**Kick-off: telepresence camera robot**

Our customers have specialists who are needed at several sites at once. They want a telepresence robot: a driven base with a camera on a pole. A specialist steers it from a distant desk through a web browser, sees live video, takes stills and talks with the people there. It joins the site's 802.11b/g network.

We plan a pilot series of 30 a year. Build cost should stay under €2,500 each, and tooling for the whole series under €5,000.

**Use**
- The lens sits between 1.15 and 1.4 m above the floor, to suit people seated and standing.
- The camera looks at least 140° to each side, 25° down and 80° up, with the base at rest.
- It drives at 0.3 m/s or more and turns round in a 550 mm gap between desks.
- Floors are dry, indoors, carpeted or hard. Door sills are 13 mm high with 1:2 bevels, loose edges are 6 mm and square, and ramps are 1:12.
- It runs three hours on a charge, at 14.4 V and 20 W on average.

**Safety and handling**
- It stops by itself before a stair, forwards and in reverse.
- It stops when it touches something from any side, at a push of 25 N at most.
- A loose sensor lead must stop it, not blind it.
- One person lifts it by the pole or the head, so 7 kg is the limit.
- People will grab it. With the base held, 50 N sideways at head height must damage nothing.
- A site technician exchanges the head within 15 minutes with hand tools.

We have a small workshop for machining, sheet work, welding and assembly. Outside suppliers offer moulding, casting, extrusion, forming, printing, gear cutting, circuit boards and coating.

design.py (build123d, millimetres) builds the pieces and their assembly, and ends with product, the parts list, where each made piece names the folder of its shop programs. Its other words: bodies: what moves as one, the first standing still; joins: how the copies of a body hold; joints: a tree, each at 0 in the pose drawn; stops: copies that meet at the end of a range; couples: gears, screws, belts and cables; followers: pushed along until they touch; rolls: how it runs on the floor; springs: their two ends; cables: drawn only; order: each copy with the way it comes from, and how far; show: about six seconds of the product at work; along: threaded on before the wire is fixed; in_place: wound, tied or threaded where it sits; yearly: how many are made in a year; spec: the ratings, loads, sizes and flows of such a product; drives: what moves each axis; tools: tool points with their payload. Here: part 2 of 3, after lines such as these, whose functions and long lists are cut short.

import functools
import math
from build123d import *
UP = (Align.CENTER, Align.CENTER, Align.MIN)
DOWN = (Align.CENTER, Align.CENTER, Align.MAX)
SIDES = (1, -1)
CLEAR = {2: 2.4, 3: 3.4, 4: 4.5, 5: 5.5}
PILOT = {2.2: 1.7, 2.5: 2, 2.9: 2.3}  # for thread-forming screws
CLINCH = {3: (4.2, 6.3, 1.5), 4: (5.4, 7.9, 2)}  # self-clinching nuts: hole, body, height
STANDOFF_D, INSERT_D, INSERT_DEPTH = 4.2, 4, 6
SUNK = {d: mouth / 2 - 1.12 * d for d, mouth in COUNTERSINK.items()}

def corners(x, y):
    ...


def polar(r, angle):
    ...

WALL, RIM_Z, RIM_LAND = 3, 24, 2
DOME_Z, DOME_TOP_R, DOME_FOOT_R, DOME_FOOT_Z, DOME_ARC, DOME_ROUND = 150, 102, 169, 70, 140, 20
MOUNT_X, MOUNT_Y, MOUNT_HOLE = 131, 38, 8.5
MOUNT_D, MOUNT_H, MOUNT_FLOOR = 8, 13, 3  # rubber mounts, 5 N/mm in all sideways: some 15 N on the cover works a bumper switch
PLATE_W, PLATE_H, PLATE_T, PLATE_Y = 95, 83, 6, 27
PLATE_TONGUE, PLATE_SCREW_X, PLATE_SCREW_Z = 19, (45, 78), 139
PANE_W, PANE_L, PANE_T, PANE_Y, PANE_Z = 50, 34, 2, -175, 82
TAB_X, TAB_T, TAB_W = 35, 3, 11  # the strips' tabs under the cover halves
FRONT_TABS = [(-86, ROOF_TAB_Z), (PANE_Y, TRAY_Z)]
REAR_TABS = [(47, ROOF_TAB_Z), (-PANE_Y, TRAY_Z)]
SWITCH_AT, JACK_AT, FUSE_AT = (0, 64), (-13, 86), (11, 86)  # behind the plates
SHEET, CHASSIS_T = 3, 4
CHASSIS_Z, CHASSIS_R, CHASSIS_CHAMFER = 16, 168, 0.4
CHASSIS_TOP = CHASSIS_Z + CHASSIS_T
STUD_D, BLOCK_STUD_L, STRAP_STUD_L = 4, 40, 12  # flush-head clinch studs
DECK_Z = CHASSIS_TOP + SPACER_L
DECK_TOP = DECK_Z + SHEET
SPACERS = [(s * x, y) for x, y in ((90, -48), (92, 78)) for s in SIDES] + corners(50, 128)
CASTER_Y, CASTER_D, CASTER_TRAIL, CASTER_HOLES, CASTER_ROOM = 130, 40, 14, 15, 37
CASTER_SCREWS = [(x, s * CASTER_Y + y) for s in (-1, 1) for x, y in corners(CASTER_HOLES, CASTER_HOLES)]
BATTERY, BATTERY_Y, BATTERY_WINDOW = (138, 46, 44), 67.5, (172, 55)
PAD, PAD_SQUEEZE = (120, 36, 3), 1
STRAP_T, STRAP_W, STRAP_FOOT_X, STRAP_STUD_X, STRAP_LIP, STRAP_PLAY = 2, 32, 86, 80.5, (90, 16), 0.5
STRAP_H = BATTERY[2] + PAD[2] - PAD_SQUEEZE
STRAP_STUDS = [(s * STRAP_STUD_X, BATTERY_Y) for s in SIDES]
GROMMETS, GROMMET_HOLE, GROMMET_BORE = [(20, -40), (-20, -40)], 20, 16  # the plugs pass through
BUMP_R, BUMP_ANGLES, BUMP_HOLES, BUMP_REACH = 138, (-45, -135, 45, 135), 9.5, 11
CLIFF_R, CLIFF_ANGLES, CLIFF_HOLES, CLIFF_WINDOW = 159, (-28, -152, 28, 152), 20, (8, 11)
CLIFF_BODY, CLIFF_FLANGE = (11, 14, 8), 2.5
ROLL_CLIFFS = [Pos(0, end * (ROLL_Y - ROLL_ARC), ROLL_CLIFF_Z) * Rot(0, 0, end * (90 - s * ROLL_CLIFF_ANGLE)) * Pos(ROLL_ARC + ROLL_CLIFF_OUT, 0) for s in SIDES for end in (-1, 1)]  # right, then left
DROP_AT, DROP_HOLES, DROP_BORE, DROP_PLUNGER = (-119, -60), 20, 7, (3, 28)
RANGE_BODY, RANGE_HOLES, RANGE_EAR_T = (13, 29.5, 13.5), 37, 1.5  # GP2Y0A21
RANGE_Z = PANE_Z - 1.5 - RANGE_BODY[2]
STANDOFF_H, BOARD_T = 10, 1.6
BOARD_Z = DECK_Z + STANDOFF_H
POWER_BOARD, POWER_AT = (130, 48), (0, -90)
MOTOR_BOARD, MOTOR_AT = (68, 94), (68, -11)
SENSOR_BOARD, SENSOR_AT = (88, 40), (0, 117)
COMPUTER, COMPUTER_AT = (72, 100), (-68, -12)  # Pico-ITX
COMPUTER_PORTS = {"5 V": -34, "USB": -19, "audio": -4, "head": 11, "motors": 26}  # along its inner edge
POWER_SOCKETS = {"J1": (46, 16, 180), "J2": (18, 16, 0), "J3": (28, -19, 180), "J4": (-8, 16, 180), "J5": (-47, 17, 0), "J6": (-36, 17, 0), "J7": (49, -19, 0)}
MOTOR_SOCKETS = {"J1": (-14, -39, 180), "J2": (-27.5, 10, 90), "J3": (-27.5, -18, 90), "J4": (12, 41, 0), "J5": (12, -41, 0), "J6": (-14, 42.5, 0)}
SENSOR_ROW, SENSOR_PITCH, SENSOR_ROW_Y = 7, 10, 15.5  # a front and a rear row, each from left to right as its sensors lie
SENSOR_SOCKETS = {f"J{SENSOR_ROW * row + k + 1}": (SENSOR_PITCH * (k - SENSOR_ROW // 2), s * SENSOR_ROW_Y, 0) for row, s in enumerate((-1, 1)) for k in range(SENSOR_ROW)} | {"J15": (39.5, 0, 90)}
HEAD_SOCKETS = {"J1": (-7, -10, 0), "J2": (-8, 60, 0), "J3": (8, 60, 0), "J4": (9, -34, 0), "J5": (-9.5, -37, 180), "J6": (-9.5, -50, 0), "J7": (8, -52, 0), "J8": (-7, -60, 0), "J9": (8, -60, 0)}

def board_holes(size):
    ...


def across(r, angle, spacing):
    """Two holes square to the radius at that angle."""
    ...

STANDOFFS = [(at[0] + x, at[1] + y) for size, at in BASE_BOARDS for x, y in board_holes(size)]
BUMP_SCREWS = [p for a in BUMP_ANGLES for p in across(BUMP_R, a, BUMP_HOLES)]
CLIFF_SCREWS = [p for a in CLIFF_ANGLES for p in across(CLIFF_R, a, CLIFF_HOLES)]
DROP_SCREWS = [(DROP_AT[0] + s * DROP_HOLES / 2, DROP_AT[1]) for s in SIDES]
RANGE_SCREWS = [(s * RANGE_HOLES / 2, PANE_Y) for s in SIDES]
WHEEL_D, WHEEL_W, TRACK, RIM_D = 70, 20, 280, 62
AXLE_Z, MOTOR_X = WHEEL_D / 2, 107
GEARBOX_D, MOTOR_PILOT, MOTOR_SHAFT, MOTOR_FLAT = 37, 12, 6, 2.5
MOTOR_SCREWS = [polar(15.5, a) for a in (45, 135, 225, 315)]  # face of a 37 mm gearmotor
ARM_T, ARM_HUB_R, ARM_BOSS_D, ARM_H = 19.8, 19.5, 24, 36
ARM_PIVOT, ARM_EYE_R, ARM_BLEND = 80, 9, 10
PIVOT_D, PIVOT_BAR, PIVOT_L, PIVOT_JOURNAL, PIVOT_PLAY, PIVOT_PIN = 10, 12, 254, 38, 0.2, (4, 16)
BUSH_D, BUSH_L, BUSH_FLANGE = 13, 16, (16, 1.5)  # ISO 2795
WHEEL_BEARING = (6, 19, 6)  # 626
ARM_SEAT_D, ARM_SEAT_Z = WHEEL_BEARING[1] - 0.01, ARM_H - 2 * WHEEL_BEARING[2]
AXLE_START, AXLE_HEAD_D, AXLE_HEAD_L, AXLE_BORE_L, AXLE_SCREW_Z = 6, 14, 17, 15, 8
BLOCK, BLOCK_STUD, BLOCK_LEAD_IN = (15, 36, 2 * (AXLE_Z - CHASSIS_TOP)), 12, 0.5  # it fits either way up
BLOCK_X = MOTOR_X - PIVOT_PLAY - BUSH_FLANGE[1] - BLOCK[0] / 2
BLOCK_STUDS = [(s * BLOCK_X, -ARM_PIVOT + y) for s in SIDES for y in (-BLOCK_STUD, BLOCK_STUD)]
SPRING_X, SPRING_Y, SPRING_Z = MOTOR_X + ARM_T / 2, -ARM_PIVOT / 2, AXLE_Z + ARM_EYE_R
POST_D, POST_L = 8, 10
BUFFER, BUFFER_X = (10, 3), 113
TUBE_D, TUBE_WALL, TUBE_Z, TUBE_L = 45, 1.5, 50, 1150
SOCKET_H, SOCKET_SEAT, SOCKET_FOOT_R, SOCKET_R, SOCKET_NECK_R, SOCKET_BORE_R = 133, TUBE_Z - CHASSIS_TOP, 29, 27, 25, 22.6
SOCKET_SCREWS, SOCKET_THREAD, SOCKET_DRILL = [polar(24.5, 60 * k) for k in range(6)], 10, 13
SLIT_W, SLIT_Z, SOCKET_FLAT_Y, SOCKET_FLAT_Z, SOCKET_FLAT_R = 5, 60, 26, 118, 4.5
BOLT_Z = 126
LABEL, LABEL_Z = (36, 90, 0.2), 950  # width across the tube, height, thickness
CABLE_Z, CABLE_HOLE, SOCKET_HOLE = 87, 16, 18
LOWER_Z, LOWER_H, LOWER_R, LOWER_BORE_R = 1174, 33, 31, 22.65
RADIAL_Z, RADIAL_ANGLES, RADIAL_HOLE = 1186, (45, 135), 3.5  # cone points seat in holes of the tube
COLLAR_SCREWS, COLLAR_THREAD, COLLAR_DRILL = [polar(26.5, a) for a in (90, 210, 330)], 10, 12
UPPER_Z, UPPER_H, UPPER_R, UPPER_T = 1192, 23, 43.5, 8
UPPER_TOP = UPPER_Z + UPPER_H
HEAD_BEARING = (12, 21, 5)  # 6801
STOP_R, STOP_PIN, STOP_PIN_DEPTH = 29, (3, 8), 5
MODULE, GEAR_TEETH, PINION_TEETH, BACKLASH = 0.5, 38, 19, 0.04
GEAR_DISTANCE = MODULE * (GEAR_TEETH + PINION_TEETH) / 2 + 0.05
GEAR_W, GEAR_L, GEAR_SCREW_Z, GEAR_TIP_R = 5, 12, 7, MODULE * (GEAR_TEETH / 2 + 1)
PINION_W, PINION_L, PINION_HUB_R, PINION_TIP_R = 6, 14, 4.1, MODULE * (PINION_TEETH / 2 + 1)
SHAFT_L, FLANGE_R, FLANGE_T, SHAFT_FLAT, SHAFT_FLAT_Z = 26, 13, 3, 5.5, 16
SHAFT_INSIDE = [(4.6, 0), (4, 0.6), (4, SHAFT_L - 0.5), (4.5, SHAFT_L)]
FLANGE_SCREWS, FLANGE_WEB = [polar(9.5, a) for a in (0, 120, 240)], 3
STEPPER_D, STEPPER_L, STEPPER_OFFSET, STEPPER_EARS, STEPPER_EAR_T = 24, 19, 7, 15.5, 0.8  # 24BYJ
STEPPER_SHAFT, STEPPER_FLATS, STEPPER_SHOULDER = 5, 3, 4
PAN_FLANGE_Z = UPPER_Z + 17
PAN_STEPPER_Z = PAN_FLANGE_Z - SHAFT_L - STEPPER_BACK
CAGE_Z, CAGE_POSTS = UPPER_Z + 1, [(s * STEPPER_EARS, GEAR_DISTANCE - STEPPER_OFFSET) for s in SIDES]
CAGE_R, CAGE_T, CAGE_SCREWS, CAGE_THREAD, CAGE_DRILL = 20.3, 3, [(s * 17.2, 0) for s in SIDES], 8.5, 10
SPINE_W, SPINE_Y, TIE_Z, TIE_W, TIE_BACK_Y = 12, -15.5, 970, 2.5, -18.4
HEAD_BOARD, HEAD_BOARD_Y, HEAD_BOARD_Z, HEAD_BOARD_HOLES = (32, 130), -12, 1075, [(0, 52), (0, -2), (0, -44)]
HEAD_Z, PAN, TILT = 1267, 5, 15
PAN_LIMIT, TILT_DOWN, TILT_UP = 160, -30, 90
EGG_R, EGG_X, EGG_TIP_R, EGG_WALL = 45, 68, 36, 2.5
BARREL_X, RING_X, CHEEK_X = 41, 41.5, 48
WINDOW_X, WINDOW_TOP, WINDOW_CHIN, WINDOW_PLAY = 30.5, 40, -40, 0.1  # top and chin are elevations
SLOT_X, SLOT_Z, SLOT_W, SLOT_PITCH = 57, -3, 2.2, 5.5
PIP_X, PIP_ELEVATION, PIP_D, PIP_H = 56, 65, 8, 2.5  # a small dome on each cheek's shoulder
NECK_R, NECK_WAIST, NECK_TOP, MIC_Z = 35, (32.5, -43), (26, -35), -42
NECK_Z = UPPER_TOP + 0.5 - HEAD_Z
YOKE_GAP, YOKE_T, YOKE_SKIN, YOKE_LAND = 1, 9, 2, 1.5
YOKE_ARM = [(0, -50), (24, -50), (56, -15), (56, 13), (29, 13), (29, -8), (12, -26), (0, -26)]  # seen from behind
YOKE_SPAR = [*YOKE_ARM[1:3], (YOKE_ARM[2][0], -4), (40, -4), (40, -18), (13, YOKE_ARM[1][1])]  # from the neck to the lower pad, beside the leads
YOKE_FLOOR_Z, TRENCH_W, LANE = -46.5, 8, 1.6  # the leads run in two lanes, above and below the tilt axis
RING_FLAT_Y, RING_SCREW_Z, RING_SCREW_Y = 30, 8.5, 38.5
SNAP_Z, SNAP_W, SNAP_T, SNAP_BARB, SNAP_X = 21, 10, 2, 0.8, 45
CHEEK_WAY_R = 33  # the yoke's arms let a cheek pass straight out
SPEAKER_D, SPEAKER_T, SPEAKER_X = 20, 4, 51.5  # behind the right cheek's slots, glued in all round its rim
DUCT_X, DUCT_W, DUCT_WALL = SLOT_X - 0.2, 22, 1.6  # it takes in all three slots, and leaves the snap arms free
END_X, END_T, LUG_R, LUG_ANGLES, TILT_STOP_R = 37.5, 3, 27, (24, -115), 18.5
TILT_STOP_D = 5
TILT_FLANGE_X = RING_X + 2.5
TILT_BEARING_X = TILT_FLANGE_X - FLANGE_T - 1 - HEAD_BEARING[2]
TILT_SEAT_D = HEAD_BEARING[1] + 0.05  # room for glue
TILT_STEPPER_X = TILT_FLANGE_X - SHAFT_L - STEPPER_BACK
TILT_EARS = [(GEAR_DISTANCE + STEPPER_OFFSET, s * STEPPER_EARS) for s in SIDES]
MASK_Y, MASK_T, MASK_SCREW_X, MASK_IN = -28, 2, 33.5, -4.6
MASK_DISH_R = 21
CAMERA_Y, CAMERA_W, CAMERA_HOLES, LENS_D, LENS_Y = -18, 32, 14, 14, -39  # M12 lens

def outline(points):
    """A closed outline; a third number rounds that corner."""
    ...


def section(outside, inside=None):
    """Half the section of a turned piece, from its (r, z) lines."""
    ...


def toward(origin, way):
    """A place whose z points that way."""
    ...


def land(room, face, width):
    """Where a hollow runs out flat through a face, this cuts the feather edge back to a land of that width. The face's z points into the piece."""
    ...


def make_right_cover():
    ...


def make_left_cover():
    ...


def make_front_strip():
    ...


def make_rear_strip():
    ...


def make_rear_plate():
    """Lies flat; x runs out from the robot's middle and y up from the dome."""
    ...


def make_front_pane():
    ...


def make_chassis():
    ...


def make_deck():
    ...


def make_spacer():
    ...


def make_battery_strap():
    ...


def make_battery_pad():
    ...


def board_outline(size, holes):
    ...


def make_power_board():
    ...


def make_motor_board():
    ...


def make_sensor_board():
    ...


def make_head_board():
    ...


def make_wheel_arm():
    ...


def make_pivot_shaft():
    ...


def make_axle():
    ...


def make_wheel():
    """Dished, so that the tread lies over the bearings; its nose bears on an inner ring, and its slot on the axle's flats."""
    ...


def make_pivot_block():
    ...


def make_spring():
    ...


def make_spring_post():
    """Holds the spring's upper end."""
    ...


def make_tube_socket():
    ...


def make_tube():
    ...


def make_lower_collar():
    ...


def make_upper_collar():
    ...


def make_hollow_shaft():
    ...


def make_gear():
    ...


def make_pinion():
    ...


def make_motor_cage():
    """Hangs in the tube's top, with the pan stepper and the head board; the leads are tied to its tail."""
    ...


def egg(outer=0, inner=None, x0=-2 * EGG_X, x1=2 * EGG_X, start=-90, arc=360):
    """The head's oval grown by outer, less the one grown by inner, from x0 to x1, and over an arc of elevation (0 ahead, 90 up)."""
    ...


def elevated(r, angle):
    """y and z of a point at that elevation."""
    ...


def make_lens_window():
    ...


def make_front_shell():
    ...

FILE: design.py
def make_rear_shell():
    ends = [toward((s * (END_X + END_T), 0, 0), (s, 0, 0)) for s in SIDES]
    with BuildPart() as rear:
        with BuildSketch(Plane.YZ.offset(TILT_STEPPER_X)):  # ribs for the stepper's ears
            for y, z in TILT_EARS:
                SlotCenterPoint((y + 12, z), (y, z), 6.5)
        extrude(amount=10)
        with Locations((TILT_STEPPER_X + STEPPER_SHOULDER + PINION_L + 0.8, GEAR_DISTANCE - 1.5, 0)):  # a finger keeps the pinion on its shaft
            Box(3, EGG_R, 7, align=(Align.MIN, Align.MIN, Align.CENTER))
        add(egg(-EGG_WALL / 2), mode=Mode.INTERSECT)
        add(egg(0, -EGG_WALL, -BARREL_X, BARREL_X, WINDOW_TOP + 0.2, 179.6))
        for x in (END_X, -END_X - END_T):  # end walls with the bearing seats
            add(egg(-EGG_WALL - 0.3, None, x, x + END_T))
            add(egg(-1, -5, x, x + END_T, WINDOW_TOP + 0.2, 179.6))
        with Locations(ends):
            Cylinder(13.5, END_X + END_T - TILT_BEARING_X + 1.5, align=DOWN)
            Cylinder(TILT_SEAT_D / 2, END_X + END_T - TILT_BEARING_X, align=DOWN, mode=Mode.SUBTRACT)
            Cylinder(9.25, 10, align=DOWN, mode=Mode.SUBTRACT)
        with BuildSketch(*[Plane.YZ.offset(s * (END_X + END_T / 2)) for s in SIDES]):  # the rings' lugs end the tilt in this arc
            with BuildLine(mode=Mode.PRIVATE):
                track = CenterArc((0, 0), TILT_STOP_R, TILT_DOWN, TILT_UP - TILT_DOWN)
            SlotArc(track, TILT_STOP_D + 0.8)
        extrude(amount=END_T, both=True, mode=Mode.SUBTRACT)
        with Locations([toward((s * (END_X + END_T), *elevated(LUG_R, a)), (s, 0, 0)) for s in SIDES for a in LUG_ANGLES]):
            CounterBoreHole(1.25, 2.4, 1.3, END_T + 1)
        with Locations([toward((TILT_STEPPER_X, *p), (1, 0, 0)) for p in TILT_EARS]):
            Cylinder(PILOT[2.5] / 2, 10, align=UP, mode=Mode.SUBTRACT)
            Cylinder(3.3, 2 * BARREL_X, align=DOWN, mode=Mode.SUBTRACT)  # the driver's way through the left wall
    return rear.part


def make_lens_mask():
    """A black dome behind the window, dished round the lens; it carries the camera."""
    posts = [toward((x, CAMERA_Y, z), (0, 1, 0)) for x, z in corners(CAMERA_HOLES, CAMERA_HOLES)]
    ahead = Rot(90, 0, 0)
    with BuildPart() as mask:
        with Locations(posts):
            Cylinder(2.6, EGG_R, align=DOWN)
        with Locations(ahead * Pos(0, 0, -MASK_Y - MASK_T)):
            Cylinder(MASK_DISH_R + 1.5, EGG_R, align=UP)
        add(egg(MASK_IN - 0.7), mode=Mode.INTERSECT)
        add(egg(MASK_IN, MASK_IN - 1.5, 0.5 - WINDOW_X, WINDOW_X - 0.5, -WINDOW_TOP, 2 * WINDOW_TOP))
        with BuildSketch(Plane.XZ.offset(-MASK_Y)):
            SlotCenterToCenter(2 * MASK_SCREW_X, 7)
            with Locations([(s * MASK_SCREW_X, 0) for s in SIDES]):
                Circle(1.25, mode=Mode.SUBTRACT)
        extrude(amount=-MASK_T)
        dish = [(LENS_D / 2 + 0.5, 0), (LENS_D / 2 + 0.5, 38), (9.5, 38), (11, 32), (MASK_DISH_R - 2, 30), (MASK_DISH_R, 32), (MASK_DISH_R, EGG_R)]
        revolve(ahead * section(dish), Axis.Y, mode=Mode.SUBTRACT)
        with Locations(posts):
            Cylinder(PILOT[2.2] / 2, 7, align=DOWN, mode=Mode.SUBTRACT)
    return mask.part


def make_ring():
    """The right one; turned over about y it is the left."""
    with BuildPart() as ring:
        add(egg(0, None, RING_X, CHEEK_X))
        with Locations((0, RING_FLAT_Y, 0)):
            Box(4 * EGG_X, EGG_R, 2 * EGG_R, align=(Align.CENTER, Align.MIN, Align.CENTER), mode=Mode.SUBTRACT)
        with BuildSketch(Plane.YZ.offset(CHEEK_X)):  # the cheek's spigot, open for the leads
            Circle(28.6)
            Circle(26.6, mode=Mode.SUBTRACT)
            Rectangle(EGG_R, 12, align=(Align.MIN, Align.CENTER), mode=Mode.SUBTRACT)
        extrude(amount=1.5)
        with Locations(toward((TILT_FLANGE_X, 0, 0), (1, 0, 0))):
            Cylinder(FLANGE_R + 0.15, EGG_R, align=DOWN, mode=Mode.SUBTRACT)
            Cylinder(5, EGG_R, mode=Mode.SUBTRACT)
            with Locations((0, 0, FLANGE_WEB)):
                Cylinder(FLANGE_R + 1, 5, align=UP, mode=Mode.SUBTRACT)
        with Locations([toward((0, -x, y), (1, 0, 0)) for x, y in FLANGE_SCREWS]):
            Hole(CLEAR[3] / 2)
        with Locations(toward((RING_X, TILT_STOP_R, 0), (1, 0, 0))):
            Cylinder(TILT_STOP_D / 2, 3, align=DOWN)
        for s in SIDES:  # ways and catches for the cheek's snap arms
            with Locations((0, 0, s * (SNAP_Z - SNAP_T / 2 - SNAP_BARB / 2))):
                Box(4 * EGG_X, SNAP_W + 0.6, SNAP_T + SNAP_BARB + 0.2, mode=Mode.SUBTRACT)
            with Locations((SNAP_X, 0, s * SNAP_Z)):
                Box(10, SNAP_W + 0.6, 4, align=(Align.MAX, Align.CENTER, Align.CENTER), mode=Mode.SUBTRACT)
        with Locations([toward(((RING_X + CHEEK_X) / 2, RING_FLAT_Y, s * RING_SCREW_Z), (0, 1, 0)) for s in SIDES]):
            Cylinder(PILOT[2.9] / 2, 9, align=DOWN, mode=Mode.SUBTRACT)
    return ring.part


def cheek_shell(with_speaker):
    low, tip = SNAP_Z - SNAP_T, SNAP_X - 2.9
    barb = [(tip, SNAP_Z - 0.1), (SNAP_X - 0.9, SNAP_Z + SNAP_BARB), (SNAP_X - 0.5, SNAP_Z + SNAP_BARB), (SNAP_X, SNAP_Z)]  # its back slopes, so that some 40 N prises the cheek off
    arm = outline([(EGG_X, low), (tip, low), *barb, (EGG_X, SNAP_Z)])
    centre = Vector(EGG_X - EGG_TIP_R, 0, 0)
    shoulder = Vector(PIP_X, *elevated(math.sqrt(EGG_TIP_R ** 2 - (PIP_X - centre.X) ** 2), PIP_ELEVATION))
    pip_r = ((PIP_D / 2) ** 2 + PIP_H ** 2) / (2 * PIP_H)
    with BuildPart() as cheek:
        for turn in (0, 180):
            extrude(Rot(turn, 0, 0) * (Plane.XZ * arm), SNAP_W / 2, both=True)
        if with_speaker:  # its seat, and a closed duct that lets the front of the cone sound through the slots alone
            with Locations(toward((SPEAKER_X + 1, 0, 0), (1, 0, 0))):
                Cylinder(SPEAKER_D / 2 + 0.2 + DUCT_WALL, SPEAKER_T, align=UP)
            for grow, mode in ((DUCT_WALL, Mode.ADD), (0, Mode.SUBTRACT)):
                with Locations((DUCT_X - grow, DUCT_W / 2 + grow, 0)):
                    Box(EGG_X - SPEAKER_X, EGG_R, DUCT_W + 2 * grow, align=(Align.MIN, Align.MAX, Align.CENTER), mode=mode)
            with Locations(toward((SPEAKER_X, 0, 0), (1, 0, 0))):
                Cylinder(SPEAKER_D / 2 + 0.2, SPEAKER_T, align=UP, mode=Mode.SUBTRACT)
                Cylinder(SPEAKER_D / 2 - 1.2, 2 * SPEAKER_T, align=UP, mode=Mode.SUBTRACT)
        add(egg(-1), mode=Mode.INTERSECT)
        add(egg(0, -EGG_WALL, CHEEK_X))
        with Locations(toward(shoulder, shoulder - centre) * Pos(0, 0, PIP_H - pip_r)):
            Sphere(pip_r, arc_size1=10, align=None)
        with BuildSketch(Plane.XZ.offset(3)):
            with GridLocations(0, SLOT_PITCH, 1, 3), Locations((SLOT_X + 10, SLOT_Z)):
                SlotOverall(20, SLOT_W)
        extrude(amount=EGG_R, mode=Mode.SUBTRACT)
        with Locations((CHEEK_X, EGG_R / 2, LANE * with_speaker)):  # the leads pass into the yoke; behind the loudspeaker the notch is just wide enough for its two
            Box(*((9, EGG_R / 2, 2.4) if with_speaker else (11, EGG_R / 2, 9)), align=(Align.CENTER, Align.MIN, Align.CENTER), mode=Mode.SUBTRACT)
    return cheek.part


def make_right_cheek():
    with BuildPart() as cheek:
        add(cheek_shell(with_speaker=True))
    return cheek.part


def make_left_cheek():
    with BuildPart() as cheek:
        add(cheek_shell(with_speaker=False))
        mirror(about=Plane.YZ, mode=Mode.REPLACE)
    return cheek.part


def make_yoke():
    """The neck, with two hollow arms that hold the rings from behind."""
    flange_z, ring_x = PAN_FLANGE_Z - HEAD_Z, (RING_X + CHEEK_X) / 2
    arms = outline([(*p, 4) for p in YOKE_ARM[1:-1]] + [(-x, z, 4) for x, z in YOKE_ARM[-2:0:-1]])
    with BuildPart() as room:
        with BuildSketch(Plane.XZ):
            add(offset(arms, -YOKE_SKIN))
            with Locations((0, YOKE_FLOOR_Z)):
                Rectangle(2 * EGG_X, 2 * EGG_R, align=(Align.CENTER, Align.MIN), mode=Mode.INTERSECT)
            with Locations(corners(ring_x, RING_SCREW_Z)):
                Rectangle(9, 9, mode=Mode.SUBTRACT)
            for s in SIDES:  # a solid spar in each arm holds the barrel clear of the neck
                add(outline([(s * x, z) for x, z in YOKE_SPAR]), mode=Mode.SUBTRACT)
        extrude(amount=-2 * EGG_R)
        add(egg(YOKE_T - YOKE_SKIN, start=0), mode=Mode.INTERSECT)
    with BuildPart() as yoke:
        extrude(Plane.XZ * arms, 2 * EGG_R, dir=(0, 1, 0))
        add(egg(YOKE_T, start=0), mode=Mode.INTERSECT)
        for (x0, z0), (x1, z1) in (YOKE_ARM[1:3], YOKE_ARM[5:7]):  # the arms' slanted walls end in a land beside the barrel
            for s in SIDES:
                add(land(egg(YOKE_GAP, start=90), Plane((s * x0, 0, z0), z_dir=(s * (z0 - z1), 0, x1 - x0)), YOKE_LAND), mode=Mode.SUBTRACT)
        with BuildSketch(Plane.YZ.rotated((0, 0, 180))):
            with BuildLine():
                ThreePointArc((NECK_R, NECK_Z), NECK_WAIST, NECK_TOP)
                Polyline(NECK_TOP, (0, NECK_TOP[1]), (0, flange_z - 2.5), (17, flange_z - 2.5), (17, NECK_Z), (NECK_R, NECK_Z))
            make_face()
        revolve(axis=Axis.Z)
        add(egg(YOKE_GAP, start=90), mode=Mode.SUBTRACT)
        add(room.part, mode=Mode.SUBTRACT)
        with Locations([toward((s * CHEEK_X, 0, 0), (s, 0, 0)) for s in SIDES]):
            Cylinder(CHEEK_WAY_R, EGG_X, align=UP, mode=Mode.SUBTRACT)
        with Locations([(x, RING_FLAT_Y, z) for x, z in corners(ring_x, RING_SCREW_Z)]):  # pads under the rings
            Box(CHEEK_X - RING_X - 0.6, 8, 7, align=(Align.CENTER, Align.MIN, Align.CENTER))
        with Locations([toward((x, RING_SCREW_Y, z), (0, 1, 0)) for x, z in corners(ring_x, RING_SCREW_Z)]):
            Cylinder(1.6, 10, align=DOWN, mode=Mode.SUBTRACT)
            Cylinder(3, 10, align=UP, mode=Mode.SUBTRACT)
        with Locations((0, 0, flange_z)):  # seat of the hollow shaft, and the leads' way
            Cylinder(FLANGE_R + 0.15, 5, align=DOWN, mode=Mode.SUBTRACT)
            Cylinder(5, 20, mode=Mode.SUBTRACT)
            with Locations((0, 0, FLANGE_WEB)):
                Cylinder(FLANGE_R + 1, 15, align=UP, mode=Mode.SUBTRACT)
            with Locations([(y, -x) for x, y in FLANGE_SCREWS]):
                Cylinder(CLEAR[3] / 2, 10, mode=Mode.SUBTRACT)
        with Locations((0, 2, NECK_Z + 2)):
            Box(TRENCH_W, 40, 10, align=UP, mode=Mode.SUBTRACT)
        with Locations(toward((0, 4 - NECK_WAIST[0], MIC_Z), (0, 1, 0))):  # microphone
            Cylinder(2.1, 20, align=UP, mode=Mode.SUBTRACT)
            Cylinder(1.2, 10, align=DOWN, mode=Mode.SUBTRACT)
        with Locations((0, 7 - NECK_WAIST[0], MIC_Z)):  # behind the capsule its bore is open at the top
            Box(4.2, 10, 5, align=(Align.CENTER, Align.MIN, Align.MIN), mode=Mode.SUBTRACT)
        with BuildSketch(Plane.XY.offset(NECK_Z)):  # the collar's pin ends the pan in this groove
            with BuildLine(mode=Mode.PRIVATE):
                track = CenterArc((0, 0), STOP_R, -90 - PAN_LIMIT, 2 * PAN_LIMIT)
            SlotArc(track, STOP_PIN[0] + 0.6)
        extrude(amount=3, mode=Mode.SUBTRACT)
    return yoke.part


# ======== Bought parts

def hex_socket(across_flats, top):
    with BuildPart() as socket:
        with BuildSketch(Plane.XY.offset(top)):
            RegularPolygon(across_flats / 2, 6, major_radius=False)
        extrude(amount=-0.55 * across_flats)
    return socket.part


def make_screw(kind, d, length):
    """ISO 4762 cap, ISO 7380 button, ISO 10642 countersunk, ISO 4026 set, ISO 4027 cone-point or a pan-head thread-forming screw."""
    r, tip = d / 2, [(d / 2 - 0.12 * d, -length), (d / 2, 0.12 * d - length)]
    head_r = {2: 1.9, 3: 2.75, 4: 3.5, 2.2: 2.1, 2.5: 2.4, 2.9: 2.75}.get(d)
    with BuildPart() as screw:
        if kind == "cap":
            line, key = tip + [(r, 0), (head_r, 0), (head_r, 0.9 * d), (head_r - 0.1 * d, d)], {2: 1.5, 3: 2.5, 4: 3}[d]
        elif kind == "button":
            line, key = tip + [(r, 0), (0.95 * d, 0), (0.95 * d, 0.1 * d), (0.75 * d, 0.38 * d), (0.4 * d, 0.55 * d)], {3: 2, 4: 2.5, 5: 3}[d]
        elif kind == "sunk":
            line, key = tip + [(r, -0.62 * d), (1.12 * d, 0)], {3: 2, 4: 2.5}[d]
        elif kind == "set":
            line, key = tip + [(r, 0)], r
        elif kind == "cone":
            line, key = [(0.05 * d, -length), (r, 0.45 * d - length), (r, 0)], r
        else:
            line, key = [(0.1 * d, -length), (r, 0.8 * d - length), (r, 0), (head_r, 0), (head_r, 0.48 * d), (0.63 * d, 0.83 * d)], 0
        revolve(section(line), Axis.Z)
        if key:
            add(hex_socket(key, line[-1][1]), mode=Mode.SUBTRACT)
        else:
            with Locations((0, 0, line[-1][1])), PolarLocations(0, 2, angular_range=180):
                Box(d, d / 5, d / 2, align=DOWN, mode=Mode.SUBTRACT)
    return screw.part


def make_nut(d, across_flats, height, collar=0):
    with BuildPart() as nut:
        with BuildSketch():
            RegularPolygon(across_flats / 2, 6, major_radius=False)
        extrude(amount=height)
        Cylinder(0.47 * across_flats, height + collar, align=UP)
        Hole(d / 2)
    return nut.part


def make_sleeve(bore, outside, z0, z1):
    """Washer, bush, bearing ring, insert or standoff."""
    with BuildPart() as sleeve:
        with Locations((0, 0, z0)):
            Cylinder(outside / 2, z1 - z0, align=UP)
        Hole(bore / 2)
    return sleeve.part


def make_clinch_nut(d):
    shank, body, height = CLINCH[d]
    with BuildPart() as nut:
        Cylinder(body / 2, height, align=UP)
        Cylinder(shank / 2, 0.9, align=DOWN)
        Hole(d / 2)
    return nut.part


def make_stud(length):
    """Its head is pressed flush into the sheet's far face, at z = 0."""
    with BuildPart() as stud:
        Cylinder(STUD_D / 2, length, align=UP)
        chamfer(stud.edges().group_by(Axis.Z)[-1], 0.12 * STUD_D)
    return stud.part


def make_stop_pin():
    with BuildPart() as pin:
        Cylinder(STOP_PIN[0] / 2, STOP_PIN[1], align=UP)
        chamfer(pin.edges().filter_by(GeomType.CIRCLE), 0.3)
    return pin.part


def make_pivot_bush():
    """Its z runs outward from under the flange."""
    with BuildPart() as bush:
        Cylinder(BUSH_FLANGE[0] / 2, BUSH_FLANGE[1], align=UP)
        Cylinder(BUSH_D / 2 + 0.02, BUSH_L - BUSH_FLANGE[1], align=DOWN)
        Hole(PIVOT_D / 2 + 0.01)
    return bush.part


def make_buffer():
    with BuildPart() as buffer:
        Cone(0.42 * BUFFER[0], BUFFER[0] / 2, BUFFER[1], align=DOWN)
    return buffer.part


def make_gearmotor():
    with BuildPart() as motor:
        revolve(section([(15, -61), (16.5, -59.5), (16.5, -48), (16, -48), (16, -47), (16.5, -47), (16.5, -24), (GEARBOX_D / 2, -24), (GEARBOX_D / 2, 0), (MOTOR_PILOT / 2, 0), (MOTOR_PILOT / 2, 5)]), Axis.Z)
        with Locations((0, 0, -8)):
            Cylinder(MOTOR_SHAFT / 2 + 0.03, 20, align=UP, mode=Mode.SUBTRACT)
        with Locations(MOTOR_SCREWS):
            Cylinder(1.5, 6.5, align=DOWN, mode=Mode.SUBTRACT)
    return motor.part


def make_gearmotor_shaft():
    with BuildPart() as shaft:
        revolve(section([(MOTOR_SHAFT / 2 - 0.01, -8), (MOTOR_SHAFT / 2 - 0.01, 19.5), (2.5, 20)]), Axis.Z)
        with Locations((0, MOTOR_FLAT, 8)):
            Box(10, 2, 20, align=(Align.CENTER, Align.MIN, Align.MIN), mode=Mode.SUBTRACT)
    return shaft.part


def make_tyre():
    with BuildPart() as tyre:
        Cylinder(WHEEL_D / 2, WHEEL_W)
        fillet(tyre.edges().filter_by(GeomType.CIRCLE), 2.5)
        Hole(RIM_D / 2)
    return tyre.part


def make_caster_plate():
    with BuildPart() as plate:
        with BuildSketch():
            RectangleRounded(42, 42, 5)
            with Locations(corners(CASTER_HOLES, CASTER_HOLES)):
                Circle(CLEAR[4] / 2, mode=Mode.SUBTRACT)
        extrude(amount=-2)
        revolve(section([(6, -13), (6, -10.1), (4, -10.1), (4, -6), (13, -6), (15, -2)]), Axis.Z)
    return plate.part


def make_caster_fork():
    axle = (CASTER_TRAIL, CASTER_D / 2 - DECK_Z)
    with BuildPart() as fork:
        for x in (8.5, -10.5):
            extrude(Plane.YZ.offset(x) * outline([(-11, -8), (11, -8), (axle[0] + 8, axle[1] - 6, 5), (axle[0] - 4, axle[1] - 6, 5), (-11, -18)]), 2)
        with Locations((0, 0, -6.05)):
            Cylinder(16, 4, align=DOWN)
            Cylinder(4.05, 4, align=DOWN, mode=Mode.SUBTRACT)
        with Locations(toward((0, *axle), (1, 0, 0))):
            Cylinder(2.5, 21.6)
    return fork.part


def make_caster_wheel():
    with BuildPart() as wheel:
        Cylinder(CASTER_D / 2, 16.6)
        fillet(wheel.edges().filter_by(GeomType.CIRCLE), 4)
        Hole(2.55)
    return wheel.part


def make_battery():
    with BuildPart() as pack:
        with BuildSketch():
            RectangleRounded(*BATTERY[:2], 11)
        extrude(amount=BATTERY[2])
        fillet(pack.edges().group_by(Axis.Z)[-1], 1.5)
    return pack.part


def make_computer():
    with BuildPart() as computer:
        extrude(board_outline(COMPUTER, board_holes(COMPUTER)), BOARD_T)
        for x, y, size in ((-6, 6, (44, 56, 4)), (-6, -36, (34, 22, 5)), *[(30, y, (6, 12, 8)) for y in COMPUTER_PORTS.values()]):  # processor, radio card, sockets
            with Locations((x, y, BOARD_T)):
                Box(*size, align=UP)
        with Locations((-6, 6, BOARD_T)), GridLocations(6, 0, 8, 1):
            Box(1.5, 56, 16, align=UP)
    return computer.part


def make_rubber_mount():
    with BuildPart() as mount:
        Cylinder(MOUNT_D / 2, MOUNT_H, align=UP)
        Cylinder(1.5, 6, align=DOWN)
        with Locations((0, 0, MOUNT_H)):
            Cylinder(1.5, 4, align=DOWN, mode=Mode.SUBTRACT)
    return mount.part


def make_grommet():
    with BuildPart() as grommet:
        r, lip = GROMMET_HOLE / 2, GROMMET_HOLE / 2 + 1.5
        revolve(section([(lip - 1, -1.5), (lip, 0), (r, 0), (r, SHEET), (lip, SHEET), (lip - 1, SHEET + 1.5)], [(GROMMET_BORE / 2, -1.5), (GROMMET_BORE / 2, SHEET + 1.5)]), Axis.Z)
    return grommet.part


def make_cable_bush():
    with BuildPart() as bush:
        r = CABLE_HOLE / 2
        revolve(section([(r - 0.3, -10), (r + 0.5, -7.9), (r, -7.9), (r, 0), (r + 2.5, 0), (r + 2.5, 1.5)], [(r - 1, -10), (r - 1, 1.5)]), Axis.Z)
    return bush.part


def make_shaft_liner():
    with BuildPart() as liner:
        r = SHAFT_INSIDE[1][0]
        revolve(section([(r + 0.8, -0.5), (r + 0.8, 0), (r, 0), (r, SHAFT_L - 0.4), (r + 0.4, SHAFT_L), (r, SHAFT_L + 0.8)], [(r - 0.4, -0.5), (r - 0.4, SHAFT_L + 0.8)]), Axis.Z)
    return liner.part


def make_cable_tie():
    with BuildPart() as tie:
        front = SPINE_Y + 3
        with BuildSketch():
            with Locations((0, (TIE_BACK_Y + front) / 2)):
                RectangleRounded(SPINE_W + 2, front - TIE_BACK_Y + 2, 1)
                Rectangle(SPINE_W, front - TIE_BACK_Y, mode=Mode.SUBTRACT)
        extrude(amount=TIE_W / 2, both=True)
        with Locations((0, front, 0)):
            Box(4.5, 3.5, 4.5, align=(Align.CENTER, Align.MIN, Align.CENTER))
    return tie.part


def make_warning_label():
    """Bent round the tube's front."""
    with BuildPart() as label:
        add(make_sleeve(TUBE_D, TUBE_D + 2 * LABEL[2], 0, LABEL[1]))
        Box(LABEL[0], TUBE_D, LABEL[1], align=(Align.CENTER, Align.MAX, Align.MIN), mode=Mode.INTERSECT)
    return label.part


def make_bumper_switch():
    """Subminiature switch, lying on its side; the lever faces +x."""
    with BuildPart() as switch:
        with BuildSketch():
            with Locations((2.2, 0)):
                Rectangle(10.2, 19.8)
            add(outline([(7, -8), (7.6, -8), (BUMP_REACH, 6), (BUMP_REACH - 0.6, 6)]))
            with Locations((-4.5, 0)), GridLocations(0, 8, 1, 3):
                Rectangle(4, 0.8)
            with Locations(across(0, 0, BUMP_HOLES)):
                Circle(CLEAR[2] / 2, mode=Mode.SUBTRACT)
        extrude(amount=6.4)
    return switch.part


def flanged_sensor(body, holes, flange=2.5, hole=CLEAR[2]):
    """A body on a flange with two holes along y."""
    with BuildPart() as sensor:
        with BuildSketch():
            SlotCenterToCenter(holes, 7, rotation=90)
            with Locations(across(0, 0, holes)):
                Circle(hole / 2, mode=Mode.SUBTRACT)
        extrude(amount=flange)
        Box(*body, align=UP)
    return sensor.part


def make_cliff_sensor():
    """Pulls its line low for as long as it sees the floor."""
    with BuildPart() as sensor:
        add(flanged_sensor(CLIFF_BODY, CLIFF_HOLES, CLIFF_FLANGE))
        with GridLocations(0, 5, 1, 2):
            Cylinder(2, 2.5, align=DOWN)
    return sensor.part


def make_drop_switch():
    """Its plunger follows the left arm, and trips only when the wheels have dropped 15 of their 17 mm: a bevelled 13 mm sill takes 7.2, a 1:12 ramp 5.4."""
    with BuildPart() as switch:
        add(flanged_sensor((10, 14, 11), DROP_HOLES))
        Cylinder(DROP_BORE / 2 - 0.3, 7, align=DOWN)
        with Locations((0, 0, 8)):
            Cylinder(DROP_PLUNGER[0] / 2 + 0.03, 20, align=DOWN, mode=Mode.SUBTRACT)
    return switch.part


def make_drop_plunger():
    with BuildPart() as plunger:
        Cylinder(DROP_PLUNGER[0] / 2, DROP_PLUNGER[1], align=UP)
        fillet(plunger.edges().group_by(Axis.Z)[0], 1.2)
    return plunger.part


def make_range_sensor():
    """Looks up through the front pane, which passes infrared, for table edges that would meet the tube."""
    with BuildPart() as sensor:
        add(flanged_sensor((*RANGE_BODY[:2], 7), RANGE_HOLES, RANGE_EAR_T, 3.2))
        with GridLocations(0, 18, 1, 2):
            Cylinder(4.5, RANGE_BODY[2], align=UP)
    return sensor.part


def make_main_switch():
    with BuildPart() as switch:
        Box(21, 15, 2, align=UP)
        Box(19, 12.7, 11, align=DOWN)
        extrude(Plane.XZ * outline([(-8.3, 2), (8.3, 2), (8.3, 5.1), (0, 3.6), (-8.3, 3.1)]), 5, both=True)
        for turn in (0, 180):
            extrude(Rot(0, 0, turn) * (Plane.XZ * outline([(9, -WALL - 0.1), (10.3, -WALL - 0.1), (9.5, -9), (9, -9)])), 3, both=True)
        with GridLocations(7, 0, 2, 1):
            Box(0.8, 4.8, 17, align=DOWN)
    return switch.part


def make_charge_socket():
    with BuildPart() as jack:
        revolve(section([(3.25, -13), (3.25, -8), (4, -8), (4, 0), (5, 0), (5, 2)], [(0, -13), (0, 1), (1.05, 1), (1.05, -7), (2.8, -7), (2.8, 2)]), Axis.Z)
    return jack.part


def make_fuse_holder():
    with BuildPart() as holder:
        revolve(section([(3, -30), (3, -24), (5, -24), (5, -11), (6, -11), (6, 0), (7.5, 0), (7.5, 2), (6, 2), (6, 7, 1), (4, 7)]), Axis.Z)
        with Locations((0, 0, 7)):
            Box(8, 1.2, 1.5, align=DOWN, mode=Mode.SUBTRACT)
    return holder.part


def make_stepper():
    """The origin is where the shaft leaves the face."""
    with BuildPart() as stepper:
        with Locations((0, -STEPPER_OFFSET)):
            Cylinder(STEPPER_D / 2, STEPPER_L, align=DOWN)
            with Locations((0, -STEPPER_D / 2, -2)):
                Box(14, 6, 15, align=DOWN)
        with BuildSketch():
            with Locations((0, -STEPPER_OFFSET)):
                SlotCenterToCenter(2 * STEPPER_EARS, 6.4)
                with GridLocations(2 * STEPPER_EARS, 0, 2, 1):
                    Circle(1.6, mode=Mode.SUBTRACT)
        extrude(amount=-STEPPER_EAR_T)
        Cylinder(4, 1.5, align=UP)
        Cylinder(STEPPER_SHAFT / 2 + 0.03, 12, mode=Mode.SUBTRACT)
    return stepper.part


def make_stepper_shaft():
    with BuildPart() as shaft:
        with Locations((0, 0, -6)):
            Cylinder(STEPPER_SHAFT / 2, 16, align=UP)
        with Locations([(0, s * (STEPPER_FLATS / 2 + 1), STEPPER_SHOULDER) for s in SIDES]):
            Box(10, 2, 10, align=UP, mode=Mode.SUBTRACT)
    return shaft.part


def make_camera():
    """Its z is the line of sight, from the board's front."""
    with BuildPart() as camera:
        with BuildSketch():
            RectangleRounded(CAMERA_W, CAMERA_W, 1)
            with Locations(corners(CAMERA_HOLES, CAMERA_HOLES)):
                Circle(1.2, mode=Mode.SUBTRACT)
        extrude(amount=-BOARD_T)
        Box(17, 17, 7, align=UP)
        Box(5, 9, 5, align=DOWN)
        revolve(section([(LENS_D / 2, 7), (LENS_D / 2, CAMERA_Y - LENS_Y), (5, CAMERA_Y - LENS_Y), (3, CAMERA_Y - LENS_Y - 1.5)]), Axis.Z)
    return camera.part


def make_microphone():
    with BuildPart() as capsule:
        Cylinder(2, 3, align=UP)
    return capsule.part


def make_speaker():
    """It sounds toward +z."""
    with BuildPart() as speaker:
        revolve(section([(6, 0), (7, 1.5), (SPEAKER_D / 2, 1.5), (SPEAKER_D / 2, SPEAKER_T)], [(0, 0), (0, SPEAKER_T - 0.5), (4, SPEAKER_T - 1.2), (SPEAKER_D / 2 - 1.5, SPEAKER_T)]), Axis.Z)
    return speaker.part


# ======== Places

FLIP, OVER = Rot(180, 0, 0), Rot(0, 180, 0)
DRIVES = [Plane((s * MOTOR_X, 0, AXLE_Z), x_dir=(0, 1, 0), z_dir=(s, 0, 0)).location for s in SIDES]  # right, left
ROTORS = [DRIVES[0], DRIVES[1] * Rot(0, 0, 180)]  # the set screws point up
WHEELS = [place * Pos(0, 0, TRACK / 2 - MOTOR_X) for place in ROTORS]
BLOCKS = [Pos(s * BLOCK_X, -ARM_PIVOT, CHASSIS_TOP) * Rot(0, 0, 90 - 90 * s) for s in SIDES]
CASTERS = [Pos(0, s * CASTER_Y, DECK_Z) for s in (-1, 1)]
HEAD = Pos(0, 0, HEAD_Z) * Rot(0, 0, PAN)
BARREL = HEAD * Rot(-TILT, 0, 0)
SIGHT = BARREL * Rot(90, 0, 0)
SHAFTS = [HEAD * Plane((0, 0, PAN_FLANGE_Z - HEAD_Z), x_dir=(0, -1, 0), z_dir=(0, 0, -1)).location,
          *[HEAD * Plane((s * TILT_FLANGE_X, 0, 0), x_dir=(0, -1, 0), z_dir=(-s, 0, 0)).location for s in SIDES]]  # pan, right, left
GEARS = [place * Pos(0, 0, SHAFT_L) * FLIP for place in SHAFTS[:2]]
STEPPERS = [Pos(0, GEAR_DISTANCE, PAN_STEPPER_Z), BARREL * Plane((TILT_STEPPER_X, GEAR_DISTANCE, 0), x_dir=(0, 0, 1), z_dir=(1, 0, 0)).location]
RATIO = GEAR_TEETH / PINION_TEETH
PINIONS = [place * Rot(0, 0, 90 * s - RATIO * turn) for place, turn, s in zip(STEPPERS, (PAN, TILT), SIDES)]  # a gap faces the gear
HEAD_BEARINGS = [SHAFTS[k] * Pos(0, 0, FLANGE_T + 1 + z) for k, z in ((0, 0), (0, HEAD_BEARING[2]), (1, 0), (2, 0))]
WHEEL_BEARINGS = [place * Pos(0, 0, ARM_SEAT_Z + z) for place in DRIVES for z in (0, WHEEL_BEARING[2])]
HEAD_BOARD_AT = Plane((0, HEAD_BOARD_Y, HEAD_BOARD_Z), x_dir=(-1, 0, 0), z_dir=(0, 1, 0)).location

TAB_SCREWS = [Pos(s * TAB_X, y, z) * FLIP for s in SIDES for y, z in FRONT_TABS + REAR_TABS]
PLATE_SCREWS = [toward((s * x, PLATE_Y, PLATE_SCREW_Z), (0, -1, 0)) for s in SIDES for x in PLATE_SCREW_X]


def on_top(places, z):
    return [Pos(*p, z) for p in places]


def from_below(places, z):
    return [Pos(*p, z) * FLIP for p in places]


def each(places, piece):
    return [place * piece for place in places]


if __name__ == "__main__":
    m4x8, m4x10, m3x6, tap22 = make_screw("button", 4, 8), make_screw("button", 4, 10), make_screw("button", 3, 6), make_screw("tapping", 2.2, 6.5)
    tap29, m2x6, sunk4x12, lock_nut = make_screw("tapping", 2.9, 9.5), make_screw("cap", 2, 6), make_screw("sunk", 4, 12), make_nut(4, 7, 3.2, 1.8)
    assembly = Compound(children=[
        Pos(0, 0, CHASSIS_Z) * make_chassis(),  # Chassis-1
        Pos(0, 0, DECK_Z) * make_deck(),  # Deck-1
        *each(on_top(BLOCK_STUDS, CHASSIS_Z), make_stud(BLOCK_STUD_L)),  # Block stud
        *each(on_top(STRAP_STUDS, CHASSIS_Z), make_stud(STRAP_STUD_L)),  # Strap stud
        *each(on_top(CASTER_SCREWS, DECK_TOP), make_clinch_nut(4)),  # Clinch nut
        *each(from_below(corners(MOUNT_X, MOUNT_Y), DECK_Z), make_clinch_nut(3)),  # Mount nut
        *each(on_top(STANDOFFS, DECK_Z), make_sleeve(3, STANDOFF_D, 0, STANDOFF_H)),  # Standoff
        *each(on_top(SPACERS, CHASSIS_TOP), make_spacer()),  # Spacer
        *each(from_below(SPACERS, CHASSIS_Z + SUNK[4]), sunk4x12),  # Chassis screw
        *each(on_top(SPACERS, DECK_TOP), m4x10),  # Deck screw
        *each([Pos(s * SPRING_X, SPRING_Y, DECK_TOP) for s in SIDES], m4x10),  # Post screw
        *each(BLOCKS, make_pivot_block()),  # Pivot block
        *each(on_top(BLOCK_STUDS, CHASSIS_TOP + BLOCK[2]), lock_nut),  # Block nut
        *each(DRIVES, make_wheel_arm()),  # Wheel arm
        *each([p * toward((BLOCK[0] / 2, 0, AXLE_Z - CHASSIS_TOP), (1, 0, 0)) for p in BLOCKS], make_pivot_bush()),  # Pivot bush
        DRIVES[0] * Pos(-ARM_PIVOT, 0, -MOTOR_X) * make_pivot_shaft(),  # Pivot shaft-1
        *each([Pos(s * SPRING_X, -ARM_PIVOT, AXLE_Z) for s in SIDES], make_sleeve(2.4, PIVOT_PIN[0] + 0.04, -PIVOT_PIN[1] / 2, PIVOT_PIN[1] / 2)),  # Pivot pin
        *each([Pos(s * BUFFER_X, 0, DECK_Z) for s in SIDES], make_buffer()),  # Buffer
        *each(DRIVES, make_gearmotor()),  # Gearmotor
        *each(ROTORS, make_gearmotor_shaft()),  # Gearmotor shaft
        *each([p * Pos(*q, ARM_T) for p in DRIVES for q in MOTOR_SCREWS], make_screw("cap", 3, 25)),  # Motor screw, thread lock
        *each([p * Pos(0, 0, AXLE_START) for p in ROTORS], make_axle()),  # Axle
        *each([p * toward((0, MOTOR_FLAT + 4, AXLE_START + AXLE_SCREW_Z), (0, 1, 0)) for p in ROTORS], make_screw("set", 4, 4)),  # Axle set screw, thread lock
        *each(WHEEL_BEARINGS, make_sleeve(10.8, WHEEL_BEARING[1], 0, WHEEL_BEARING[2])),  # Wheel bearing outer ring
        *each(WHEEL_BEARINGS, make_sleeve(WHEEL_BEARING[0], 10.2, 0, WHEEL_BEARING[2])),  # Wheel bearing inner ring
        *each(WHEELS, make_wheel()),  # Wheel
        *each(WHEELS, make_tyre()),  # Tyre
        *each([p * Pos(0, 0, WHEEL_W / 2) for p in WHEELS], make_sleeve(4.3, 9, 0, 0.8)),  # Wheel washer
        *each([p * Pos(0, 0, WHEEL_W / 2 + 0.8) for p in WHEELS], lock_nut),  # Wheel nut
        *each([Pos(s * SPRING_X, SPRING_Y, SPRING_Z) for s in SIDES], make_screw("cap", 4, 10)),  # Spring seat screw
        *each([Pos(s * SPRING_X, SPRING_Y, SPRING_Z) for s in SIDES], make_spring()),  # Spring
        *each([Pos(s * SPRING_X, SPRING_Y, DECK_Z - POST_L) for s in SIDES], make_spring_post()),  # Spring post
        *each(CASTERS, make_caster_plate()),  # Caster plate
        *each(CASTERS, make_caster_fork()),  # Caster fork
        *each([p * toward((0, CASTER_TRAIL, CASTER_D / 2 - DECK_Z), (1, 0, 0)) for p in CASTERS], make_caster_wheel()),  # Caster wheel
        *each(from_below(CASTER_SCREWS, DECK_Z - 2), m4x8),  # Caster screw
        Pos(0, BATTERY_Y, CHASSIS_TOP) * make_battery(),  # Battery-1
        Pos(0, BATTERY_Y, CHASSIS_TOP + STRAP_H - PAD[2]) * make_battery_pad(),  # Battery pad-1
        Pos(0, BATTERY_Y, CHASSIS_TOP) * make_battery_strap(),  # Battery strap-1
        *each(on_top(STRAP_STUDS, CHASSIS_TOP + STRAP_T), lock_nut),  # Strap nut
        *each([Rot(0, 0, a) * Pos(CLIFF_R, 0, CHASSIS_TOP) for a in CLIFF_ANGLES] + [p * Pos(0, 0, -CLIFF_FLANGE) for p in ROLL_CLIFFS], make_cliff_sensor()),  # Cliff sensor
        *each([p * q for p in ROLL_CLIFFS for q in from_below(across(0, 0, CLIFF_HOLES), -CLIFF_FLANGE)], tap22),  # Cliff sensor screw
        *each([Rot(0, 0, a) * Pos(BUMP_R, 0, DECK_TOP) for a in BUMP_ANGLES], make_bumper_switch()),  # Bumper switch
        Pos(*DROP_AT, DECK_TOP) * Rot(0, 0, 90) * make_drop_switch(),  # Wheel-drop switch-1
        Pos(*DROP_AT, SPRING_Z) * make_drop_plunger(),  # Wheel-drop plunger-1
        Pos(0, PANE_Y, RANGE_Z) * Rot(0, 0, 90) * make_range_sensor(),  # Range sensor-1
        *each(from_below(RANGE_SCREWS, RANGE_Z), tap29),  # Range sensor screw
        *each(on_top(CLIFF_SCREWS, CHASSIS_TOP + CLIFF_FLANGE) + on_top(DROP_SCREWS, DECK_TOP + 2.5), m2x6),  # Sensor screw
        *each(on_top(BUMP_SCREWS, DECK_TOP + 6.4), make_screw("cap", 2, 10)),  # Switch screw
        *each(on_top(GROMMETS, DECK_Z), make_grommet()),  # Grommet
        Pos(*POWER_AT, BOARD_Z) * make_power_board(),  # Power board-1
        Pos(*MOTOR_AT, BOARD_Z) * make_motor_board(),  # Motor board-1
        Pos(*SENSOR_AT, BOARD_Z) * make_sensor_board(),  # Sensor board-1
        Pos(*COMPUTER_AT, BOARD_Z) * make_computer(),  # Network computer-1
        *each(on_top(STANDOFFS, BOARD_Z + BOARD_T), m3x6),  # Board screw
        Pos(0, 0, CHASSIS_TOP) * make_tube_socket(),  # Tube socket-1
        *each(from_below(SOCKET_SCREWS, CHASSIS_Z + SUNK[4]), sunk4x12),  # Socket screw
        Pos(0, 0, TUBE_Z) * make_tube(),  # Tube-1
        Pos(0, 0, LABEL_Z) * make_warning_label(),  # Warning label-1
        toward((0, -SOCKET_R, CABLE_Z), (0, -1, 0)) * make_cable_bush(),  # Cable bush-1
        toward((0, -SOCKET_FLAT_Y, BOLT_Z), (0, -1, 0)) * make_screw("button", 5, 60),  # Cross bolt-1
        toward((0, SOCKET_FLAT_Y, BOLT_Z), (0, 1, 0)) * make_nut(5, 8, 4.7, 1.5),  # Cross bolt nut-1
        *each(on_top(corners(MOUNT_X, MOUNT_Y), DECK_TOP), make_rubber_mount()),  # Cover mount
        make_right_cover(),  # Right cover-1
        make_left_cover(),  # Left cover-1
        make_front_strip(),  # Front strip-1
        make_rear_strip(),  # Rear strip-1
        Pos(0, PANE_Y, PANE_Z) * make_front_pane(),  # Front pane-1
        *each([Pos(0, PLATE_Y + PLATE_T, DOME_Z) * Rot(90, 0, 0), Pos(0, PLATE_Y, DOME_Z) * Rot(0, 0, 180) * Rot(90, 0, 0)], make_rear_plate()),  # Rear plate
        *each([p * Pos(0, 0, -TAB_T) for p in TAB_SCREWS] + [p * Pos(0, 0, -PLATE_T) for p in PLATE_SCREWS], make_sleeve(3, INSERT_D, -4, 0)),  # Insert
        *each(TAB_SCREWS, make_screw("button", 3, 8)),  # Strip screw
        *each(PLATE_SCREWS, make_sleeve(3.2, 7, 0, 0.5)),  # Plate washer
        *each([p * Pos(0, 0, 0.5) for p in PLATE_SCREWS], make_screw("button", 3, 10)),  # Plate screw
        *each(on_top(corners(MOUNT_X, MOUNT_Y), DECK_TOP + MOUNT_H + MOUNT_FLOOR), m3x6),  # Cover screw
        Pos(*SWITCH_AT, DOME_Z) * make_main_switch(),  # Main switch-1
        Pos(*JACK_AT, DOME_Z) * make_charge_socket(),  # Charge socket-1
        Pos(*JACK_AT, DOME_Z - WALL) * FLIP * make_nut(8, 13, 4),  # Charge socket nut-1
        Pos(*FUSE_AT, DOME_Z) * make_fuse_holder(),  # Fuse holder-1
        Pos(*FUSE_AT, DOME_Z - WALL) * FLIP * make_nut(12, 18, 6),  # Fuse holder nut-1
        Pos(0, 0, LOWER_Z) * make_lower_collar(),  # Lower collar-1
        *each([toward((*polar(TUBE_D / 2 + 10.2 - RADIAL_HOLE / 2, a), RADIAL_Z), polar(1, a)) for a in RADIAL_ANGLES], make_screw("cone", 4, 10)),  # Tube screw
        Pos(0, 0, UPPER_Z) * make_upper_collar(),  # Upper collar-1
        *each(on_top(COLLAR_SCREWS, UPPER_TOP - SUNK[3]), make_screw("sunk", 3, 16)),  # Collar screw
        Pos(0, -STOP_R, UPPER_TOP - STOP_PIN_DEPTH) * make_stop_pin(),  # Stop pin-1
        *each(HEAD_BEARINGS, make_sleeve(15.4, HEAD_BEARING[1], 0, HEAD_BEARING[2])),  # Head bearing outer ring
        *each(HEAD_BEARINGS, make_sleeve(HEAD_BEARING[0], 14.9, 0, HEAD_BEARING[2])),  # Head bearing inner ring
        *each(SHAFTS, make_hollow_shaft()),  # Hollow shaft
        *each(SHAFTS[::2], make_shaft_liner()),  # Shaft liner
        *each([p * Pos(*q, -FLANGE_WEB) * FLIP for p in SHAFTS for q in FLANGE_SCREWS], m3x6),  # Flange screw, thread lock
        *each(GEARS, make_gear()),  # Gear
        *each([p * toward((SHAFT_FLAT + 3, 0, GEAR_SCREW_Z), (1, 0, 0)) for p in GEARS], make_screw("set", 3, 3)),  # Gear set screw, thread lock
        *each(STEPPERS, make_stepper()),  # Stepper
        *each(PINIONS, make_stepper_shaft()),  # Stepper shaft
        *each([p * Pos(0, 0, STEPPER_SHOULDER) for p in PINIONS], make_pinion()),  # Pinion
        Pos(0, 0, CAGE_Z) * make_motor_cage(),  # Motor cage-1
        *each(from_below(CAGE_SCREWS, CAGE_Z - CAGE_T), make_screw("button", 3, 10)),  # Cage screw
        Pos(0, 0, TIE_Z) * make_cable_tie(),  # Cable tie-1
        HEAD_BOARD_AT * make_head_board(),  # Head board-1
        *each([HEAD_BOARD_AT * Pos(*p, BOARD_T) for p in HEAD_BOARD_HOLES], tap29),  # Head board screw
        HEAD * make_yoke(),  # Yoke-1
        HEAD * toward((0, 4 - NECK_WAIST[0], MIC_Z), (0, 1, 0)) * make_microphone(),  # Microphone-1
        *each([HEAD, HEAD * OVER], make_ring()),  # Ring
        *each([HEAD * toward((x, RING_SCREW_Y, z), (0, 1, 0)) for x, z in corners((RING_X + CHEEK_X) / 2, RING_SCREW_Z)], make_screw("tapping", 2.9, 16)),  # Ring screw
        HEAD * make_right_cheek(),  # Right cheek-1
        HEAD * make_left_cheek(),  # Left cheek-1
        HEAD * toward((SPEAKER_X, 0, 0), (1, 0, 0)) * make_speaker(),  # Loudspeaker-1
        BARREL * make_rear_shell(),  # Rear shell-1
        *each([p * Pos(s * STEPPER_EARS, -STEPPER_OFFSET, -STEPPER_EAR_T) * FLIP for p in STEPPERS for s in SIDES], make_screw("tapping", 2.5, 8)),  # Stepper screw
        BARREL * make_front_shell(),  # Front shell-1
        *each([BARREL * toward((s * (END_X + END_T - 1.3), *elevated(LUG_R, a)), (s, 0, 0)) for s in SIDES for a in LUG_ANGLES], tap22),  # Shell screw
        BARREL * make_lens_window(),  # Lens window-1
        BARREL * make_lens_mask(),  # Lens mask-1
        *each([SIGHT * Pos(s * MASK_SCREW_X, 0, -MASK_Y - MASK_T) * FLIP for s in SIDES], tap22),  # Mask screw
        SIGHT * Pos(0, 0, -CAMERA_Y) * make_camera(),  # Camera-1
        *each([SIGHT * Pos(*p, -CAMERA_Y - BOARD_T) * FLIP for p in corners(CAMERA_HOLES, CAMERA_HOLES)], tap22),  # Camera screw
    ])


# ======== Cables

PLUG_Z, LOOM_Z = BOARD_Z + BOARD_T + 6, BOARD_Z + 30


def cable(d, finish, *runs):
    """Runs of (body, place, corner points), with bends of a good three diameters' radius."""
    bodies = [body for body, _, points in runs for _ in points]
    way = [(place * Pos(p)).position for _, place, points in runs for p in points]
    legs = [(b - a) for a, b in zip(way, way[1:])]
    need = [0] + [3.6 * d * math.tan(math.radians(a.get_angle(b)) / 2) for a, b in zip(legs, legs[1:])] + [0]
    share = [leg.length / max(a + b, 1e-6) for leg, a, b in zip(legs, need, need[1:])]
    back = [0] + [n * min(a, b, 2) for n, a, b in zip(need[1:], share, share[1:])] + [0]
    through = []
    for k, leg in enumerate(legs):
        start, end = way[k] + leg.normalized() * back[k], way[k + 1] - leg.normalized() * back[k + 1]
        for body, p in [(bodies[k], start)] + [(bodies[k + 1], end)] * ((end - start).length > 1):
            through.append([body, [round(v, 2) for v in p], [round(v, 3) for v in leg.normalized()]])
    return {"d": d, "finish": finish, "through": through}


def fixed(*points):
    return "frame", Pos(), points


def plug(ref, dx=0, z=LOOM_Z):
    """Down into a socket of the power board ("P1"), the motor board ("M1") or the sensor board ("S1")."""
    at, sockets = {"P": (POWER_AT, POWER_SOCKETS), "M": (MOTOR_AT, MOTOR_SOCKETS), "S": (SENSOR_AT, SENSOR_SOCKETS)}[ref[0]]
    x, y, _ = sockets["J" + ref[1:]]
    return (at[0] + x + dx, at[1] + y, z), (at[0] + x + dx, at[1] + y, PLUG_Z)


def port(name, z=LOOM_Z + 5):
    """Down into a socket of the computer."""
    x, y = COMPUTER_AT[0] + 30, COMPUTER_AT[1] + COMPUTER_PORTS[name]
    return (x, y, z), (x, y, BOARD_Z + BOARD_T + 8)


def head_plug(ref, y):
    """Out of a socket of the head board."""
    x, z, _ = HEAD_SOCKETS[ref]
    return (-x, HEAD_BOARD_Y + BOARD_T + 5, HEAD_BOARD_Z + z), (-x, y, HEAD_BOARD_Z + z)


def sensor_lead(start, socket):
    """To the sensor's own socket; the leads from the front lie above each other beside the boards."""
    rank = abs((socket - 1) % SENSOR_ROW - SENSOR_ROW // 2)
    side, z = math.copysign(1, start[-1][0]), 97 - 2.2 * rank
    beside = [(side * 108, y, z - 6) for y in (-48, 52)] + [(side * 60, 84, z)] if start[0][1] < 0 else []
    return cable(2, GREY, fixed(*start, *beside, *plug(f"S{socket}", 0, z)))


def from_bumper(angle):
    return (*polar(BUMP_R - 6.5, angle), DECK_TOP + 3), (*polar(BUMP_R - 20, angle), DECK_TOP + 3), (*polar(BUMP_R - 24, angle), 88)


def from_cliff(angle):
    """Up past the deck's edge, and inward over it."""
    x, y = polar(CLIFF_R, angle)
    return (x, y, CHASSIS_TOP + CLIFF_BODY[2]), (x, y, 72), (0.84 * x, y, 74)


def from_roll(place):
    """Up in the bumper roll, and inward over the deck."""
    x, y, z = place.position
    return (x, y, z - CLIFF_FLANGE + CLIFF_BODY[2]), (x, y, 60), (1.3 * x, 0.78 * y, 76), (1.5 * x, 0.63 * y, 82)


def down_the_tube(lane, dx, dz):
    """Through the tie, past the cross bolt and out of the hole at the foot."""
    y = -1 if dz > 0 else 6
    return (lane, SPINE_Y + 1.5, TIE_Z + 18), (lane, SPINE_Y + 1.5, TIE_Z - 30), (3 * dx, y, 140), (1.5 * dx, y, CABLE_Z + dz), (dx, -30, CABLE_Z + dz)


def through_the_yoke(arm, lane, x):
    """Round the cheek and down the yoke's right (1) or left (-1) arm in its upper (1) or lower (-1) lane, then into the pan spindle at x."""
    z = LANE * lane
    way = [(51.3, 22, z), (51.3, 37, z), (33.5, 42.5 + z / 2, z), (32.5, 40.5 + z, -15), (21 - z, 33.5, -31.5 + z / 2), (arm * x + 4, 25.5, -41)]
    return [(arm * u, v, w) for u, v, w in way] + [(x, 16, -45.7), (x, -0.9, -49), (x, -0.9, -62)]


def from_the_barrel(lane):
    """Out through the left trunnion."""
    z = LANE * lane
    return "yoke", HEAD, [(-30, 0, z), (-57.5, 0, z), (-57.5, 14, z), *through_the_yoke(-1, lane, 1.7 * lane)]
